**Passive sports hand for an arm prosthesis: adult, right side**

**Who needs it and why**
- Below-elbow amputees who play ball and contact sports. Everyday hands break in a fall and hurt other players.
- We sell through prosthetic dealers. The hand must arrive ready to fit with hand tools and need no adjustment or upkeep.

**What it must do**
- Hold a basketball (0.62 kg, 240 mm) against the other hand.
- Give under a blow and spring back by itself: up to 90° forward or back, at the knuckles and at the fingers.
- Yield 15° at the fingertips under 25 to 60 N.
- Take 267 N at the fingertips, hand fully bent.
- Survive a fall: 2,000 N on the palm, 56 mm from the wrist face.
- Last two seasons of regular play.

**Fit**
- Wrist units are round, 44 mm across, and take a right-hand 1/2-20 UNF male end that projects 12 mm.
- In quick-disconnect units the hand is screwed home. In friction units it is backed off by up to one turn to aim the palm.

**Limits**
- Length from the wrist face: 155 mm at most. Width: 95 mm at most.
- Mass: 350 g at most.
- Outdoor use, rain and sweat; safe on skin (ISO 10993).
- Nothing hard where it can strike another player.
- It should look like a hand from the back.

**Volume and cost**
- 400 a year.
- Works cost under $150; tooling under $12,000.

**Our shop**
- We laminate, sew, weld, machine metal, print, thermoform, and mould plastics and rubbers in short runs. Suppliers cover sheet metal, castings, extrusions, springs, heat treatment and surface finishing.

**Design reasoning**

## What a catch and a fall do to the wrist

The hand is a lever on a thread half an inch across. At the 155 mm length limit, 267 N on the fingertips puts 267 × 0.155 = 41 N m on the wrist. I settle on 140 mm, which brings it to 37 N m. The fall gives 2,000 × 0.056 = 112 N m. The ball weighs only 6 N, so holding it settles the shape and the blows settle the structure.

## Giving way without a hinge

Sprung hinges are the obvious way to let the fingers bend. At the length limit, a knuckle line 72 mm from the wrist sees 267 × 0.083 = 22 N m. Two torsion springs sharing that at 1,200 MPa need 4.5 mm wire. To turn 90°, each needs about 11 turns on an 18 mm mean diameter, or 49 mm of length. The pair fills 98 mm of a hand that may be 95 mm wide, works in one direction only, and puts steel behind the knuckles.

A spring-steel leaf in rubber does no better. Bent 90° over 45 mm it has a radius of 29 mm, and anything thicker than about 0.35 mm takes a set; one that thin and 60 mm wide resists with only 1.5 N m.

So the rubber itself is hinge, spring and damper. It can't also be the wrist: in the fall, a bonded disc of the full 44 mm sees 112,000 / 8,360 mm³ = 13 MPa, too much for a rubber bond. The hand becomes one solid rubber body over a metal core, with a threaded stud below.

## Where the metal stops

The core ends 60 mm above the wrist face. The knuckles bend at about 72 mm and the fingers at about 107 mm, so no metal lies in the fingers. At the knuckles the rubber is about 24 mm thick. Bent 90° over the 47 mm from core to finger zone, its skin stretches 12 × 1.57 / 47 = 40%, which a tough polyurethane bears.

## Rubber that pushes back

From the core's end to the tips, the hand is roughly a strip 60 mm wide, 20 mm thick and 93 mm long. At 85 Shore A the modulus is about 13 MPa, and 15° takes 2 × 13 × 40,000 × 0.26 / 93² = 31 N. The thicker knuckles raise that to an estimated 40 N. A rubber of 50 Shore A, near 2 MPa, would yield at about 6 N and feel limp.

The resin is a light-stable cast polyether polyurethane, coloured through, so scuffs don't show another colour.

## Fingers joined, palm hollowed

A free finger 20 mm thick, caught by the full 267 N at 60 mm, sees 16,000 / 785 = 20 MPa, more than its modulus, and folds right over. Fused side by side, the four have about 4,000 mm³ of section and see 4 MPa. Grooves part them on the back and at the tips, and the thumb is joined along the index finger. Nails and creases are shallow.

The palm is one smooth scoop without grooves. Between heel and fingertips a basketball bulges about 12 mm, and the scoop is roughly twice as deep. The ball therefore bears on the rim and the tips, which give.

## The core: a foot, a slope and a blade

A steel core would weigh about 150 g against 52 g in aluminium and take the hand past 350 g. It is 6061-T6, 57 mm long and 32 mm wide.

The foot is 20 mm thick around the stud's thread. Its 3 mm corner radii leave 3.7 mm of rubber inside the 43 mm wrist. The palm side then slopes away behind the scoop into a blade about 8 mm thick, ending in a nose of 4 mm radius with about 7 mm of rubber over it.

If the blade took the whole fingertip load, it would see 267 × 94 / 340 mm³ = 74 MPa at 46 mm height. That is under the bare metal's fatigue limit of about 97 MPa, but anodising lowers this; the blade's life isn't shown until the anodised limit is known. The drilled nose is a weaker section, but there the rubber still carries part of the bend; the core's peak is estimated at 60 MPa. In the fall the blade sees 2,000 × 18 / 480 = 75 MPa at 38 mm. The peak beside the upper side holes is estimated at 125 MPa, against a yield of 240.

Rubber joins through seven 5 mm holes from palm to back, three in the nose and four beside the stud. One 6 mm hole crosses from side to side near the neutral line. The blade between stays whole.

## One stud for two kinds of wrist

Screwed home, a 22 mm flange seats on the wrist unit and turns the bend into a pull: 112 / 0.011 = 10 kN in the fall, or 107 MPa over the 11 mm neck. With the bending that remains, the neck sees an estimated 240 MPa.

Backed off, the neck takes everything. Its section modulus is 131 mm³, so full fingertip load gives 290 MPa and the fall, 115 N m at the neck, gives 880 MPa. That rules out a stud in one piece with the aluminium core. It also rules out soft stainless: at 250 MPa yield the neck folds at 55 N m.

Hardened 420 stainless, at about 850 MPa yield, folds at 222 mm³ × 850 = 189 N m, but its skin gives sooner in that fall and it may pit. The stud is therefore 17-4PH aged to H1025, which yields at 1,000 MPa, folds at 222 N m and resists sweat better.

Each thread runs out in a cove of 2.5 mm radius, because a sharp relief would start a crack there.

## Making 400 a year

The body is solid rubber, over 20 mm thick at the knuckles. Injection moulding would leave sinks and voids in it, and a sculpted steel tool would strain the $12,000 budget. Casting under vacuum needs only two mould halves and a cap. The halves part along the hand's side edges and round the fingertips, clear of scoop and nails, and leave a trimmed seam 0.15 mm high. The cap forms the wrist face and holds the metal.

The core is milled from flat bar. An extrusion die would serve some 14 m of profile a year. One side outline runs through the full width, so most of the work is a single contour. The stud is turned and threaded at both ends, and its socket is broached; then a supplier ages it.

## Bond, seal and assembly

1. The core is blasted, anodised, which also parts the two metals, and primed for the rubber. The flange's rim is blasted and primed too.
2. The stud is screwed into the core on thread lock to 25 N m, with a 6 mm hexagon key from the outer end. That clamps with about 25 / (0.2 × 0.0127) = 9.8 kN. A fall pulls about 2 × 53 / 10 = 10.6 kN here, so the joint can open slightly; whether it stays tight and sealed afterwards is to be tested.
3. The stud is drawn into the mould's cap. A gauge on the blade sets the core square within about a degree, then comes off.
4. The body is cast, cured, stripped and trimmed.

Three millimetres of rubber cover the foot, so the skin breaks only at the stainless flange. There are no cables or bearings. The dealer screws the hand in. A worn hand is replaced whole, since the rubber can't be taken off the core.

## Check against the brief

- **Length and width:** met, 140 and 84 mm.
- **Mass:** met. The pieces sum to 224 + 52 + 29 = 305 g with rubber at 1.2 g/cm³. My own aim of 266 g is missed.
- **Wrist fit:** met in quick-disconnect units, 1/2-20 UNF, projecting 12 mm from a 43 mm face; in friction units the hand can't be played backed off without spacer rings. The cove leaves about 8.6 of the 12 mm threaded.
- **Fitting and upkeep:** met in quick-disconnect wrists; it screws in, with nothing in the hand itself to set or oil. Missed in friction wrists: there the dealer must also stack spacer rings from the box to suit the palm's aim. Whether the buyer can live with that is still to be asked; if not, the stud needs a built-in collar that takes up the gap.
- **Holding a basketball:** shape suits it; grip to be tested.
- **15° at 25 to 60 N:** about 40 N expected; to be tested.
- **90° each way and return:** to be tested.
- **267 N at the tips:** the metal holds a single full bend by the sums above. The bond at the nose's corners, estimated at 3.8 MPa, is to be tested.
- **Fall:** the stud, in 17-4PH, carries 115 of 222 N m when backed off, so it doesn't fold. The cove raises the 880 MPa at its neck by about a third, to some 1,170, so the skin there still passes the 1,000 at which it yields. Any lasting set is to be tested.
- **Two seasons:** to be tested. The bond and, in friction wrists, the first loaded thread root are the weak spots; full bends there use up a finite life. For collision sports I recommend a wrist on which the flange seats. A stud that snaps in play can hurt someone, so five spacer rings for friction wrists come in the box, cut from stainless shim, 22 mm across with a 13 mm bore, and 0.05, 0.1, 0.2, 0.4 and 0.8 mm thick. Stacked, they fill the gap of up to one pitch, 1.27 mm, in steps of 0.05 mm or 14°, so the flange seats with the palm aimed within about 7°. They add at most 1.25 mm and 2.4 g; a new aim takes another stack. The fitting sheet forbids play with the gap unfilled. Whether a friction unit's face and thread bear the 10 kN pull of a fall is to be checked first.
- **Rain and sweat:** the aluminium is sealed in. 420 would be the weak choice here; the stud's 17-4PH resists better and is to be tested.
- **Skin safety:** resin chosen for it; ISO 10993 to be tested.
- **Nothing hard exposed:** met; metal shows only at the wrist face, and at the sides at least 3.7 mm of rubber covers it. How hard the heel strikes through that is to be tested.
- **Hand-like back:** met, with knuckles, grooves, nails and creases.
- **Cost and tooling:** not costed, so neither $150 nor $12,000 is shown to be kept; both need quotes before release. The simple casting mould, bar stock and three-piece build serve them.

To the buyer: the spacer rings lie loose in the box, so the model that follows doesn't show them. Release for friction wrists waits until the unit's face and thread are shown to bear the pull of a fall.

design.py (build123d, millimetres) builds the pieces and their assembly, and ends with product, the parts list, where each made piece names the folder of its shop programs. Its other words: bodies: what moves as one, the first standing still; joins: how the copies of a body hold; joints: a tree, each at 0 in the pose drawn; order: each copy with the way it comes from, and how far; show: about six seconds of the product at work; stands: false if it is held, hung or bolted down; mounted: what a wall, door or bench holds; flexes: a piece that bends as the hinge; part_of: the larger machine; limbs: a latch, tab or flap that bends as part of its piece; yearly: how many are made in a year; spec: the ratings, loads, sizes and flows of such a product; tools: tool points with their payload; tolerances: datums, sizes and fits that matter, by piece.

FILE: design.py
"""Passive flexible sports hand for an arm prosthesis: adult size, right side.

One casting of solid polyurethane rubber over an aluminium core, into which a flanged stainless stud is screwed.
Each made piece has its origin in the middle of the wrist face: z runs to the fingers,
the thumb is at +x and the palm faces -y.
"""

import math
from functools import cache

from build123d import *


# ---- Hand body ----
HAND_L, HAND_W = 140, 84
RESIN = "cast polyether polyurethane, light-stable and safe on skin, coloured through, 85 Shore A, tear strength 60 N/mm"
WRIST_D = 43  # to suit round prosthetic wrist units of 44
WRIST_EDGE_R, WRIST_EDGE_ANGLES = 1, (70, 45, 20, 0)  # the softened edge, and where the loft's sections lie on it

# Wrist and palm: z, from x to x, from y to y, fullness (2 is an ellipse).
PALM = (
    (0, -WRIST_D / 2, WRIST_D / 2, -WRIST_D / 2, WRIST_D / 2, 2),
    (4, -WRIST_D / 2, WRIST_D / 2, -WRIST_D / 2, WRIST_D / 2, 2),
    (11, -22.5, 22.5, -21.5, 21.5, 2),
    (19, -25, 25, -21.5, 21.5, 2),
    (30, -30, 27.5, -22, 20.5, 2.1),
    (42, -34, 30, -21.5, 19.5, 2.3),
    (55, -35.5, 27, -21, 17, 2.4),
    (70, -34, 25, -20, 9, 2.6),
    (88, -29, 21, -20, 1, 2.6),
    (105, -26, 17, -28, -8, 2.6),
)

# Digits, from the root in the wrist to the middle of the round tip: z, x, y, radius.
LITTLE = ((14, -8, 1, 9), (40, -21, 3, 9), (62, -32, 7, 9.5), (79, -31.5, 4, 8),
          (94, -31, 0, 8), (104, -30.5, -5.5, 7), (113, -30, -12.5, 6.5), (120, -29.5, -19.5, 5.5))
RING = ((14, -6, 4, 9), (40, -13, 6.5, 10), (64, -18, 10, 10), (83, -18, 5.5, 9),
        (101, -17, -0.5, 9.5), (114, -16, -10.5, 8.5), (125, -14.5, -22, 8), (132, -12.5, -34, 7))
MIDDLE = ((14, 0, 5, 9), (40, -1.5, 8.5, 10.5), (65, -1.5, 12.5, 10.5), (85, -1.5, 7, 10),
          (104, -1, -2, 10.5), (116, 0, -13.5, 9.5), (126, 1, -25.5, 9), (132.5, 2.5, -37.5, 7.5))
INDEX = ((14, 6, 4, 9), (40, 12.5, 7, 10.5), (63, 17, 10.5, 11.5), (81, 17.5, 4.5, 10.5),
         (99, 17.5, -5, 10.5), (110, 17, -15, 9.5), (119.5, 17, -24.5, 8.5), (125.5, 17, -34, 7.5))
THUMB = ((12, 8, -1, 9), (29, 17.5, -3, 11.5), (50, 30, -3.5, 12), (63, 31, -4.5, 9.5),
         (70, 31.5, -5.5, 9.5), (79, 31, -7.5, 8.5), (89.5, 30, -9.5, 8))
THUMB_BALL = ((12, 3, -3, 10), (30, 11, -8, 11), (46, 19, -9, 11), (62, 23, -9, 9), (82, 23, -10, 6))

# The scoop that hollows the palm side: z, then its y at x = -SCOOP_SPAN, 0 and SCOOP_SPAN.
SCOOP_SPAN = 30
SCOOP = ((15, -47, -46, -54), (27, -27, -28.5, -38), (38, -14.5, -14, -24), (52, -5.5, -5.5, -14.5), (68, -1.5, -3, -13.5),
         (84, -3.5, -5, -16.5), (100, -10.5, -10, -23), (113, -19, -19.5, -32), (124, -28, -33.5, -46.5), (135, -40, -53, -66))

# Widths of the blends: z, finger to finger, digits to palm, thumb to hand, the scoop's rim,
# and how much wider the fingers blend just behind the scoop, so that no groove shows in it.
BLENDS = ((0, 8, 0.5, 0.5, 4, 0), (15, 8, 4, 7, 4, 0), (30, 8, 8, 10, 4, 0), (45, 6, 8, 6, 4.5, 3), (60, 3, 8, 3, 4.5, 7),
          (80, 2.5, 8, 3, 4.5, 12), (110, 2.5, 8, 3, 3.5, 15), (122, 3, 8, 3, 3.5, 12), (135, 4.5, 8, 3, 4, 1))
WEB_DEPTH = 7

# The sleeve that is drawn onto these shapes to give the skin's sections: z, half width, half depth, y.
SLEEVE = ((0, WRIST_D / 2, WRIST_D / 2, 0), (20, 28, 23, 0), (45, 41, 22, 0), (90, 42, 18, -2), (120, 34, 14, -22), (134, 16, 10, -36))
SLEEVE_RINGS, SLEEVE_POINTS = 12, 20
SLEEVE_PASSES = (4, 36, 10, 2)  # its mesh is halved between these
CURVE_PULL = 8  # how strongly its points gather in grooves and on tips
TIP_LEAN, TIP_LAND_R = 45, 1  # it closes on the middle fingertip

# Nails: digit, width, length, reach past the middle of the tip, degrees from the back round the digit.
NAILS = ((LITTLE, 8, 9.5, 3.5, 0), (RING, 10.5, 12, 4, -10), (MIDDLE, 11.5, 13, 4, -5), (INDEX, 11.5, 13, 4, -10),
         (THUMB, 10, 13, 6.5, -133))
NAIL_DEPTH, NAIL_FOLD = 0.3, 0.5  # in the middle, and how much deeper at the sides and the cuticle

# Creases: digit, degrees from the back round it, slant, then z, number of lines and their pitch at each joint.
CREASES = ((LITTLE, 10, 0, ((58, 2, 4), (88, 2, 3), (106, 2, 3))),
           (RING, 0, 0, ((59, 3, 4), (95, 3, 3), (118, 2, 3))),
           (MIDDLE, 0, 0, ((60, 3, 4), (96, 3, 3), (118, 3, 3))),
           (INDEX, -10, 0, ((60, 3, 5), (91, 3, 3), (112, 3, 3))),
           (THUMB, -112, 15, ((51, 3, 3), (72, 3, 2.5))))
CREASE_BOW, CREASE_ARC = 0.12, 70  # the bow as a share of the pitch
CREASE_R, CREASE_DEPTH = 1.2, 0.2

# The face on which the mould's halves part: z, then its y at each of PARTING_X.
PARTING_X = (-63, -42, -21, 0, 21, 42, 63)
PARTING = ((-27, 0, 0, 0, 0, 0, 0, 0),
           (-12, 0, 0, 0, 0, 0, 0, 0),
           (3, 0, 0, 0, 0, 0, 0, 0),
           (18, 0, 0, 0, 0, -1, -1, -1),
           (33, 1, 1, 1, 1, 0, -1, -1),
           (48, 5, 5, 5, 4, 2, 0, 0),
           (63, 7, 7, 8, 7, 2, -1, -2),
           (78, 4, 4, 6, 5, -1, -4, -5),
           (93, 0, 0, 1, 0, -5, -7, -8),
           (108, -8, -8, -8, -9, -15, -17, -17),
           (123, -21, -21, -24, -27, -32, -33, -33),
           (138, -28, -29, -36, -41, -40, -39, -39),
           (153, -29, -30, -37, -42, -41, -40, -40),
           (168, -29, -30, -37, -42, -41, -40, -40))

# The trimmed seam that it leaves up the thumb, the index finger and the little finger: side, from z to z.
# It passes behind the thumb's creases and nail, where the halves draw clear
SEAMS = ((1, 5, 96), (1, 98, 129), (-1, 5, 119))
SEAM_PROUD, SEAM_ROOT_W, SEAM_ROOT_H, SEAM_STEPS = 0.15, 2.4, 0.4, 100

# ---- Stud adapter ----
STUD_STEEL = "stainless steel 17-4PH"  # aged to H1025, at which it yields at 1,000 MPa
STUD_D, STUD_PITCH = 12.7, 1.27  # 1/2-20 UNF, the standard thread of prosthetic wrist units
STUD_OUT, STUD_CHAMFER = 12, 1
FLANGE_D, FLANGE_T = 22, 3  # flush with the wrist face: the shoulder that seats on the wrist unit
RELIEF_D, RELIEF_R, RELIEF_Z = 11, 2.5, 1.5  # each thread ends in a cove, just under its root and deepest so far from the flange
CORNER_R = 0.5  # blends the cove into the flange inside the thread's diameter, clear of the wrist unit's mouth
STUD_IN = 16  # the same thread goes this far into the core
HOLLOW_D, HOLLOW_DEPTH = 8, 11  # lightens the buried end
SOCKET_AF = 6.08  # the size 6 socket of ISO 4762, 6.02 to 6.14, for the hexagon key that tightens it in the core
SOCKET_DEPTH, SOCKET_PILOT_D, SOCKET_PILOT_DEPTH = 5, 6.2, 6
DRILL_POINT = 140
STUD_TOP = FLANGE_T + STUD_IN
COVE_X = RELIEF_D / 2 + RELIEF_R
RELIEF_L = RELIEF_Z + math.sqrt(RELIEF_R ** 2 - (COVE_X - STUD_D / 2) ** 2)

# ---- Support core ----
CORE_W, CORE_T, CORE_TOP, CORE_EDGE_R = 32, 20, 60, 3  # its foot stands on the flange
SLOPE_Z, SLOPE_R = 19, 10  # the palm side slopes away behind the scoop
BLADE_Y, BLADE_Z, BLADE_R = 3, 40, 20  # where the slope runs into the blade
NOSE_Y, NOSE_R = 8, 4  # the nose lies midway between the scoop and the back
TAP_DRILL_D, TAP_DEPTH, TAP_DRILL_DEPTH, TAP_MOUTH_D = 11.5, STUD_IN + 2, STUD_IN + 4, 13.5
ANCHOR_D = 5  # the rubber of palm and back joins through these holes; the blade, which bears the bend, is left whole
ANCHOR_Z, ANCHOR_PITCH, ANCHOR_COUNT = 55, 9, 3  # a row in the nose
FLANK_X, FLANK_Z = 11, (13, 21)  # and two either side of the stud
CROSS_D, CROSS_AT = 6, (4.5, 30)  # one hole from side to side, midway between slope and back, where a bend strains nothing
ANCHORS = [((k - (ANCHOR_COUNT - 1) / 2) * ANCHOR_PITCH, ANCHOR_Z) for k in range(ANCHOR_COUNT)]
FLANKS = [(side * FLANK_X, z) for side in (-1, 1) for z in FLANK_Z]

# ---- Where the rubber bends: y and z of a line across the hand ----
KNUCKLE_ZONE, FINGER_ZONE = (7, 72), (-6, 107)
BEND_RANGE = 90  # each zone, each way
RATED_N = 267  # at the fingertips, when the knuckles are bent all the way
FALL_N = 2000  # on the palm, over the core's nose, when an adult falls on the hand
BALL_Z, BALL_KG = 100, 0.62  # where a basketball lies in the scoop

FINE = 0.02  # step in height at which the rows are read
UP = (Align.CENTER, Align.CENTER, Align.MIN)


@cache
def faired(rows):
    """The rows at fine steps of height, on splines through the given ones, each with its slopes."""
    heights = [row[0] for row in rows]
    splines = [Edge.make_spline([(row[0], row[k]) for row in rows], parameters=heights).geom_adaptor() for k in range(1, len(rows[0]))]
    steps = [heights[0] + k * FINE for k in range(round((heights[-1] - heights[0]) / FINE) + 1)]
    table = [(z, *(s.Value(z).Y() for s in splines), *(s.DN(z, 1).Y() for s in splines)) for z in steps]
    return lambda z: table[0 if z < steps[0] else -1 if z > steps[-1] else round((z - steps[0]) / FINE)]


def nearest_ball(digit, p):
    """A digit is a row of balls. The middle and the radius of the one that comes nearest to p."""
    row_at, z = faired(digit), p[2]
    for _ in range(4):
        z, x, y, r, dx, dy, dr = row_at(z)
        z += 0.8 * ((p[0] - x) * dx + (p[1] - y) * dy + p[2] - z + dr * math.dist(p, (x, y, z))) / (1 + dx * dx + dy * dy)
    z, x, y, r = row_at(z)[:4]
    return (x, y, z), r


def off_digit(digit, p):
    middle, r = nearest_ball(digit, p)
    return math.dist(p, middle) - r


def off_palm(p):
    z, x0, x1, y0, y1, n = faired(PALM)(p[2])[:6]
    a, b = (x1 - x0) / 2, (y1 - y0) / 2
    shares = abs(p[0] - x0 - a) / a, abs(p[1] - y0 - b) / b, max(p[2] - z, 0) / b
    return (sum(s ** n for s in shares) ** (1 / n) - 1) * math.sqrt(a * b)


def behind_scoop(p):
    z, left, mid, right, d_left, d_mid, d_right = faired(SCOOP)(p[2])
    u = p[0] / SCOOP_SPAN
    y = mid + u * (right - left) / 2 + u * u * (right + left - 2 * mid) / 2
    rise = d_mid + u * (d_right - d_left) / 2 + u * u * (d_right + d_left - 2 * d_mid) / 2
    tilt = ((right - left) / 2 + u * (right + left - 2 * mid)) / SCOOP_SPAN
    return (p[1] - y - rise * (p[2] - z)) / math.hypot(1, rise, tilt)


def blend(a, b, width):
    """The union of two shapes, given as distances, with a fillet between them."""
    return min(a, b) - max(1 - abs(a - b) / width, 0) ** 3 * width / 6


def off_skin(p):
    """How far p lies outside the hand: fingers, palm and thumb blended together, less the scoop."""
    groove, heel, thumb_groove, rim, web = faired(BLENDS)(p[2])[1:6]
    scoop = behind_scoop(p)
    groove += web * (1 + math.cos(math.pi * min(max(scoop / WEB_DEPTH, 0), 1))) / 2
    hand = off_digit(LITTLE, p)
    for finger in (RING, MIDDLE, INDEX):
        hand = blend(hand, off_digit(finger, p), groove)
    hand = blend(hand, off_palm(p), heel)
    thumb = blend(off_digit(THUMB, p), off_digit(THUMB_BALL, p), heel)
    hand = blend(hand, thumb, thumb_groove)
    return -blend(-hand, scoop, rim)


def onto_skin(p, step=0.1):
    """The point of the skin next to p, and the skin's normal there."""
    (x, y, z), off = p, off_skin(p)
    rates = [(off_skin(q) - off) / step for q in ((x + step, y, z), (x, y + step, z), (x, y, z + step))]
    rate = math.hypot(*rates)
    normal = [r / rate for r in rates]
    return [v - n * off / max(rate, 0.7) for v, n in zip(p, normal)], normal


def eased(rings):
    """One pass: the inner rings are laid on the skin, and each point slides along it to between its neighbours."""
    laid = [[onto_skin(p) for p in ring] for ring in rings]
    out = [rings[0]]
    for below, ring, above in zip(laid, laid[1:], laid[2:]):
        out.append([])
        for k, (p, normal) in enumerate(ring):
            move = [0, 0, 0]
            for pair in ((ring[k - 1], ring[(k + 1) % len(ring)]), (below[k], above[k])):
                u, v = (math.dist(p, q) + CURVE_PULL * math.dist(normal, n) for q, n in pair)
                move = [m + ((u * a + v * b) / (u + v) - c) / 3 for m, a, b, c in zip(move, pair[0][0], pair[1][0], p)]
            lift = sum(m * n for m, n in zip(move, normal))
            out[-1].append([c + m - lift * n for c, m, n in zip(p, move, normal)])
    return out + [rings[-1]]


def halved(rings):
    """Twice as many rings, of twice as many points."""
    def split(ring):
        fours = zip(ring[-1:] + ring[:-1], ring, ring[1:] + ring[:1], ring[2:] + ring[:2])
        return [p for four in fours for p in (four[1], [(9 * (b + c) - a - d) / 16 for a, b, c, d in zip(*four)])]

    rings = [split(ring) for ring in rings]
    between = [[[(a + b) / 2 for a, b in zip(p, q)] for p, q in zip(*pair)] for pair in zip(rings, rings[1:])]
    return [ring for pair in zip(rings, between) for ring in pair] + rings[-1:]


def wrist_edge(ring):
    """The wrist's ring, drawn in and raised round the softened edge."""
    angles = [math.radians(angle) for angle in WRIST_EDGE_ANGLES]
    steps = [(1 - 2 * WRIST_EDGE_R * (1 - math.cos(a)) / WRIST_D, WRIST_EDGE_R * (math.sin(angles[0]) - math.sin(a))) for a in angles]
    return [[(x * share, y * share, z) for x, y, _ in ring] for share, z in steps]


@cache
def skin_sections():
    """The loft's sections, as rings of points from the wrist face to the middle fingertip."""
    turns = [(math.cos(t), math.sin(t)) for t in (2 * math.pi * k / SLEEVE_POINTS for k in range(SLEEVE_POINTS))]
    rows = [faired(SLEEVE)(SLEEVE[-1][0] * (1 - (1 - k / SLEEVE_RINGS) ** 2))[:4] for k in range(SLEEVE_RINGS)]
    rings = [[(a * u, y + b * v, z) for u, v in turns] for z, a, b, y in rows]
    z, x, y, r = MIDDLE[-1]
    tip = Plane((x, y, z)).rotated((TIP_LEAN, 0, 0)).offset(math.sqrt(r ** 2 - TIP_LAND_R ** 2))
    rings.append([tuple(tip.from_local_coords((TIP_LAND_R * u, TIP_LAND_R * v))) for u, v in turns])
    for level, passes in enumerate(SLEEVE_PASSES):
        rings = halved(rings) if level else rings
        for _ in range(passes):
            rings = eased(rings)
    return [*wrist_edge(rings[0]), *([onto_skin(p)[0] for p in ring] for ring in rings[1:-1]), rings[-1]]


def section_wire(ring):
    """A section as two splines, the back and the palm side, which meet without a kink."""
    half = len(ring) // 2
    ways = [(Vector(ring[k + 1]) - Vector(ring[k - 1])) / 2 for k in (0, half)]
    halves = (ring[:half + 1], ways), (ring[half:] + ring[:1], ways[::-1])
    return Wire([Edge.make_spline(points, tangents=ends, parameters=list(range(half + 1)), scale=False) for points, ends in halves])


def digit_plane(digit, z, turn):
    """A plane on a digit's axis: y along the digit, z out through its back, turned about the axis."""
    z, x, y, _, dx, dy, _ = faired(digit)(z)
    along = Vector(dx, dy, 1).normalized()
    out = along.cross(Vector(1, 0, 0)).rotate(Axis((0, 0, 0), along), turn)
    return Plane((x, y, z), x_dir=along.cross(out), z_dir=out)


def nail_recess(digit, width, length, edge, turn):
    """What is taken off a tip to leave its domed nail: deepest at the sides and the cuticle."""
    z, _, _, r = digit[-1]
    plane = digit_plane(digit, z, turn)

    def plate(u, v):
        p = plane.from_local_coords((u, v, r / 2))
        middle, radius = nearest_ball(digit, tuple(p))
        out = (p - Vector(middle)).normalized()
        side, root = out.dot(plane.x_dir) * radius / (width / 2), min(v / (length - edge), 0)
        return Vector(middle) + out * (radius - NAIL_DEPTH - NAIL_FOLD * (side ** 2 + root ** 2))

    with BuildSketch(plane) as outline:
        with Locations((0, edge - length / 2)):
            RectangleRounded(width, length, 0.42 * width)
    floor = Face.make_surface_from_array_of_points([[plate(u * r / 4, v * r / 4) for u in range(-5, 6)] for v in range(-6, 8)], min_deg=3)
    return Solid.extrude(floor, plane.z_dir * r / 2) & Solid.extrude(outline.sketch.face(), plane.z_dir * 2 * r)


def crease_lines(digit, turn, slant, z, count, pitch):
    """Fine round grooves across a joint, which run out at both ends; the outer ones bow apart."""
    plane, r = digit_plane(digit, z, turn), faired(digit)(z)[3]
    lines = []
    for row in (k - (count - 1) / 2 for k in range(count)):
        points = []
        for side in (-1, 0, 1):
            angle = math.radians(side * CREASE_ARC / 2)
            along = row * pitch * (1 - abs(side) * CREASE_BOW) + r * angle * math.tan(math.radians(slant))
            p, normal = onto_skin(tuple(plane.from_local_coords((r * math.sin(angle), along, r * math.cos(angle)))))
            points.append(Vector(p) + Vector(normal) * (CREASE_R + (CREASE_DEPTH / 2 if side else -CREASE_DEPTH)))
        path = Edge.make_three_point_arc(*points)
        lines.append(Solid.sweep(Face(Wire.make_circle(CREASE_R, Plane(path @ 0, z_dir=path % 0))), path))
    return lines


@cache
def parting_face():
    return Face.make_surface_from_array_of_points([[(x, y, z) for x, y in zip(PARTING_X, ys)] for z, *ys in PARTING], tol=0.1)


def on_parting(side, along):
    """Where the parting face meets the skin on that side, at that share of the face's length."""
    inside, outside = 0.5, (1 + side) / 2
    for _ in range(14):
        across = (inside + outside) / 2
        p = tuple(parting_face().position_at(along, across))
        inside, outside = (across, outside) if off_skin(p) < 0 else (inside, across)
    return [Vector(v) for v in onto_skin(p)]


def seam_line(side, low, high):
    """A fine ridge along the parting, rooted under the skin, into which it sinks at both ends."""
    spots = [spot for spot in (on_parting(side, k / SEAM_STEPS) for k in range(SEAM_STEPS)) if low < spot[0].Z < high]
    sections = []
    for k, (p, normal) in enumerate(spots):
        wide = normal.cross(spots[min(k + 1, len(spots) - 1)][0] - spots[max(k - 1, 0)][0]).normalized() * SEAM_ROOT_W / 2
        crest = p + normal * SEAM_PROUD * (1 if 0 < k < len(spots) - 1 else -1)
        sections.append(Wire.make_polygon([crest, crest - normal * SEAM_ROOT_H + wide, crest - normal * SEAM_ROOT_H - wide]))
    return Solid.make_loft(sections)


@cache
def hand_form():
    """The hand as the mould shapes it, without the room for the metal."""
    skin = Solid.make_loft([section_wire(ring) for ring in skin_sections()])
    nails = [nail_recess(*nail) for nail in NAILS]
    creases = [line for *lie, joints in CREASES for joint in joints for line in crease_lines(*lie, *joint)]
    seams = [seam_line(*seam) for seam in SEAMS]
    with BuildPart() as form:
        add(skin)
        add(nails + creases, mode=Mode.SUBTRACT)
        add(seams)
    return form.part


def tangent_to_nose(start, side):
    """Where a line from start touches the nose: on the palm's side (1) or on the back (-1)."""
    reach = Vector(NOSE_Y, CORE_TOP - NOSE_R) - Vector(start)
    lean = math.asin(NOSE_R / reach.length)
    return Vector(start) + reach.rotate(Axis.Z, side * math.degrees(lean)) * math.cos(lean)


def core_outline():
    """The core from the side: the foot, the slope behind the scoop, the blade and its round nose."""
    heel, shoulder, waist = (CORE_T / 2, FLANGE_T), (-CORE_T / 2, SLOPE_Z), (BLADE_Y, BLADE_Z)
    with BuildSketch(Plane.YZ) as outline:
        with BuildLine():
            sides = Polyline(tangent_to_nose(heel, -1), heel, (-CORE_T / 2, FLANGE_T), shoulder, waist, tangent_to_nose(waist, 1))
            TangentArc(sides @ 1, sides @ 0, tangent=sides % 1)
        make_face()
        fillet(outline.vertices().sort_by_distance(shoulder)[0], SLOPE_R)
        fillet(outline.vertices().sort_by_distance(waist)[0], BLADE_R)
    return outline.sketch


def drilled(d, depth, mouth_d=None):
    """A blind hole along z, with its countersink and the drill's point."""
    sink = ((mouth_d or d) - d) / 2
    point = d / 2 / math.tan(math.radians(DRILL_POINT / 2))
    with BuildPart() as hole:
        with BuildSketch(Plane.XZ):
            Polygon((0, 0), *([(mouth_d / 2, 0)] if mouth_d else []), (d / 2, sink), (d / 2, depth), (0, depth + point), align=None)
        revolve(axis=Axis.Z)
    return hole.part


@cache
def core_blank():
    """The core as the rubber meets it."""
    outline = core_outline()
    with BuildPart() as core:
        extrude(outline, CORE_W / 2, both=True)
        fillet(core.faces().filter_by(Axis.X).edges().filter_by(lambda e: e.center().Z > FLANGE_T + 1), CORE_EDGE_R)
        with BuildSketch(Plane.XZ):
            with Locations(ANCHORS + FLANKS):
                Circle(ANCHOR_D / 2)
        extrude(amount=CORE_T, both=True, mode=Mode.SUBTRACT)
        with BuildSketch(Plane.YZ):
            with Locations(CROSS_AT):
                Circle(CROSS_D / 2)
        extrude(amount=CORE_W, both=True, mode=Mode.SUBTRACT)
    return core.part


def make_support_core():
    blank, tap_hole = core_blank(), drilled(TAP_DRILL_D, TAP_DRILL_DEPTH, TAP_MOUTH_D)
    with BuildPart() as core:
        add(blank)
        with Locations((0, 0, FLANGE_T)):
            add(tap_hole, mode=Mode.SUBTRACT)
            Cylinder(STUD_D / 2, TAP_DEPTH, align=UP, mode=Mode.SUBTRACT)
    return core.part


@cache
def stud_blank():
    """The stud's turned outside."""
    with BuildPart() as stud:
        with BuildSketch(Plane.XZ) as profile:
            with Locations((0, -STUD_OUT)):
                Rectangle(STUD_D / 2, STUD_OUT + STUD_TOP, align=Align.MIN)
            chamfer(profile.vertices().group_by(Axis.X)[-1], STUD_CHAMFER)
            with Locations((COVE_X, -RELIEF_Z), (COVE_X, FLANGE_T + RELIEF_Z)):
                Circle(RELIEF_R, mode=Mode.SUBTRACT)
            Rectangle(FLANGE_D / 2, FLANGE_T, align=Align.MIN)
            fillet([profile.vertices().sort_by_distance((RELIEF_D / 2, z))[0] for z in (0, FLANGE_T)], CORNER_R)
        revolve(axis=Axis.Z)
    return stud.part


def make_stud_adapter():
    blank, pilot, hollow = stud_blank(), drilled(SOCKET_PILOT_D, SOCKET_PILOT_DEPTH), drilled(HOLLOW_D, HOLLOW_DEPTH)
    with BuildPart() as stud:
        add(blank)
        with Locations((0, 0, -STUD_OUT)):
            add(pilot, mode=Mode.SUBTRACT)
        with BuildSketch(Plane.XY.offset(-STUD_OUT)):
            RegularPolygon(SOCKET_AF / 2, 6, major_radius=False)
        extrude(amount=SOCKET_DEPTH, mode=Mode.SUBTRACT)
        with Locations(Plane((0, 0, STUD_TOP), z_dir=(0, 0, -1))):
            add(hollow, mode=Mode.SUBTRACT)
    return stud.part


@cache
def skeleton():
    """Stud and core as one insert, without the rooms that are shut in between them."""
    core, stud = core_blank(), stud_blank()
    with BuildPart() as insert:
        add([core, stud])
    return insert.part


def make_hand_body():
    form, core = hand_form(), core_blank()
    with BuildPart() as body:
        add(form)
        add(core, mode=Mode.SUBTRACT)
        Cylinder(FLANGE_D / 2, FLANGE_T, align=UP, mode=Mode.SUBTRACT)
    return body.part


if __name__ == "__main__":
    wrist = Location((0, 0, STUD_OUT))
    assembly = Compound(children=[
        wrist * make_stud_adapter(),  # Stud adapter-1
        wrist * make_support_core(),  # Support core-1
        wrist * make_hand_body(),  # Hand body-1
    ])


def across(y, z, way):
    """A line across the hand; closing the hand about it is positive."""
    return {"at": [0, y, STUD_OUT + z], "axis": [way, 0, 0]}


def thread(male, start, end):
    return {"male": male, "d": STUD_D, "pitch": STUD_PITCH, "from": [0, 0, start], "to": [0, 0, end]}


BEND = [-BEND_RANGE, BEND_RANGE]

product = {
    "name": "Passive flexible prosthetic hand",
    "yearly": 400,
    "pieces": {
        # It is of RESIN, with a modulus of 13 MPa: 40 N turn the fingertips 15 degrees, and 5 to 6 N m the knuckles.
        "Hand body": {"folder": "hand_body", "material": "rubber", "finish": "#dcb48e rubber"},
        # In a quick-disconnect wrist's insert it is screwed home and bears on its flange's rim, and its thread takes a bend
        # as a pull: 3.4 kN at RATED_N, 10 kN at FALL_N. With what bending is left, that is 75 and 240 MPa in the neck.
        "Stud adapter": {"folder": "stud_adapter", "material": STUD_STEEL, "finish": "stainless steel",
                         "threads": [thread(True, -STUD_OUT, -RELIEF_L), thread(True, FLANGE_T + RELIEF_L, STUD_TOP)]},
        # The rubber bonds to the primer on the core and on the flange's rim; anodising parts the two metals.
        # The blade has W = 480 mm3 at z = 38 and 340 at z = 46: 50 MPa at RATED_N and 85 at FALL_N. The most lies beside the upper
        # flank holes: 60 and 125 MPa, and 185 under both at once; 6061-T6 yields at 240, and tires from 97.
        "Support core": {"folder": "support_core", "material": "aluminium 6061-T6", "finish": "anodised aluminium",
                         "threads": [thread(False, FLANGE_T, FLANGE_T + TAP_DEPTH)]},
    },
    "bodies": {"hand": ["Hand body-1"], "wrist": ["Support core-1", "Stud adapter-1"]},
    # The stud is tightened in the core to 25 N m on high-strength thread lock, which also seals the joint.
    "joins": [["Stud adapter-1", "Support core-1", "glue"],
              ["Hand body-1", "Support core-1", "overmould"], ["Hand body-1", "Stud adapter-1", "overmould"]],
    # Nothing is driven. The turn about the stud is set and held in the wearer's wrist unit, which is no part of the hand.
    # There is no pin and no stop: the rubber curves over each zone, and springs back by itself.
    "joints": [{"name": "knuckles", "type": "hinge", "on": "hand", "moves": "wrist", **across(*KNUCKLE_ZONE, -1),
                "range": BEND, "flexes": "Hand body-1"}],
    "limbs": [{"name": "fingers", "of": "Hand body-1", "box": [[-HAND_W, -HAND_W, FINGER_ZONE[1]], [HAND_W, HAND_W, HAND_L + 1]],
               **across(*FINGER_ZONE, 1), "range": BEND}],
    "tools": [{"on": "Hand body-1", "at": [0, faired(SCOOP)(BALL_Z)[2], STUD_OUT + BALL_Z], "payload_kg": BALL_KG}],
    "order": [{"put": ["Support core-1"]},
              {"put": ["Stud adapter-1"], "from": [0, 0, -1], "travel": STUD_IN + 5},
              {"put": ["Hand body-1"], "from": [0, 0, 1], "travel": 80}],
    "show": [{"move": {"fingers": 15}, "seconds": 0.6},
             {"move": {"fingers": 20, "knuckles": 40}, "seconds": 1.2},
             {"move": {"fingers": 0, "knuckles": 0}, "seconds": 0.8},
             {"move": {"fingers": -20}, "seconds": 0.7},
             {"move": {"knuckles": -55}, "seconds": 1.5},
             {"move": {"fingers": 0, "knuckles": 0}, "seconds": 1.2}],
    "stands": False,
    "mounted": ["Stud adapter-1"],
    "part_of": "arm prosthesis",
    # The flange stands the core upright in the mould, and a gauge on the blade's flats turns it square, within about a degree.
    "tolerances": {"Stud adapter": {"datums": [[FLANGE_D / 2 - 1, 0, 0], [FLANGE_D / 2, 0, FLANGE_T / 2]],
                                    "features": [{"at": [FLANGE_D / 2 - 1, 0, FLANGE_T], "place": 0.03}]},
                   "Support core": {"datums": [[CORE_T / 2, 0, FLANGE_T], [0, 0, FLANGE_T + STUD_IN / 2], [CORE_W / 2, 0, SLOPE_Z]]}},
    "spec": {"grams": 266, "size": [HAND_W, None, HAND_L + STUD_OUT], "mates": [["Stud adapter-1", "1/2-20"]], "use": "outdoor, wet",
             # Both act on the rubber, and reach the core through it with their levers
             "loads": [{"on": "Support core-1", "newtons": RATED_N, "way": [0, 1, 0], "at": [0, 0, STUD_OUT + HAND_L]},
                       {"on": "Support core-1", "newtons": FALL_N, "way": [0, 1, 0], "at": [0, NOSE_Y - NOSE_R, STUD_OUT + CORE_TOP - NOSE_R]}]},
}
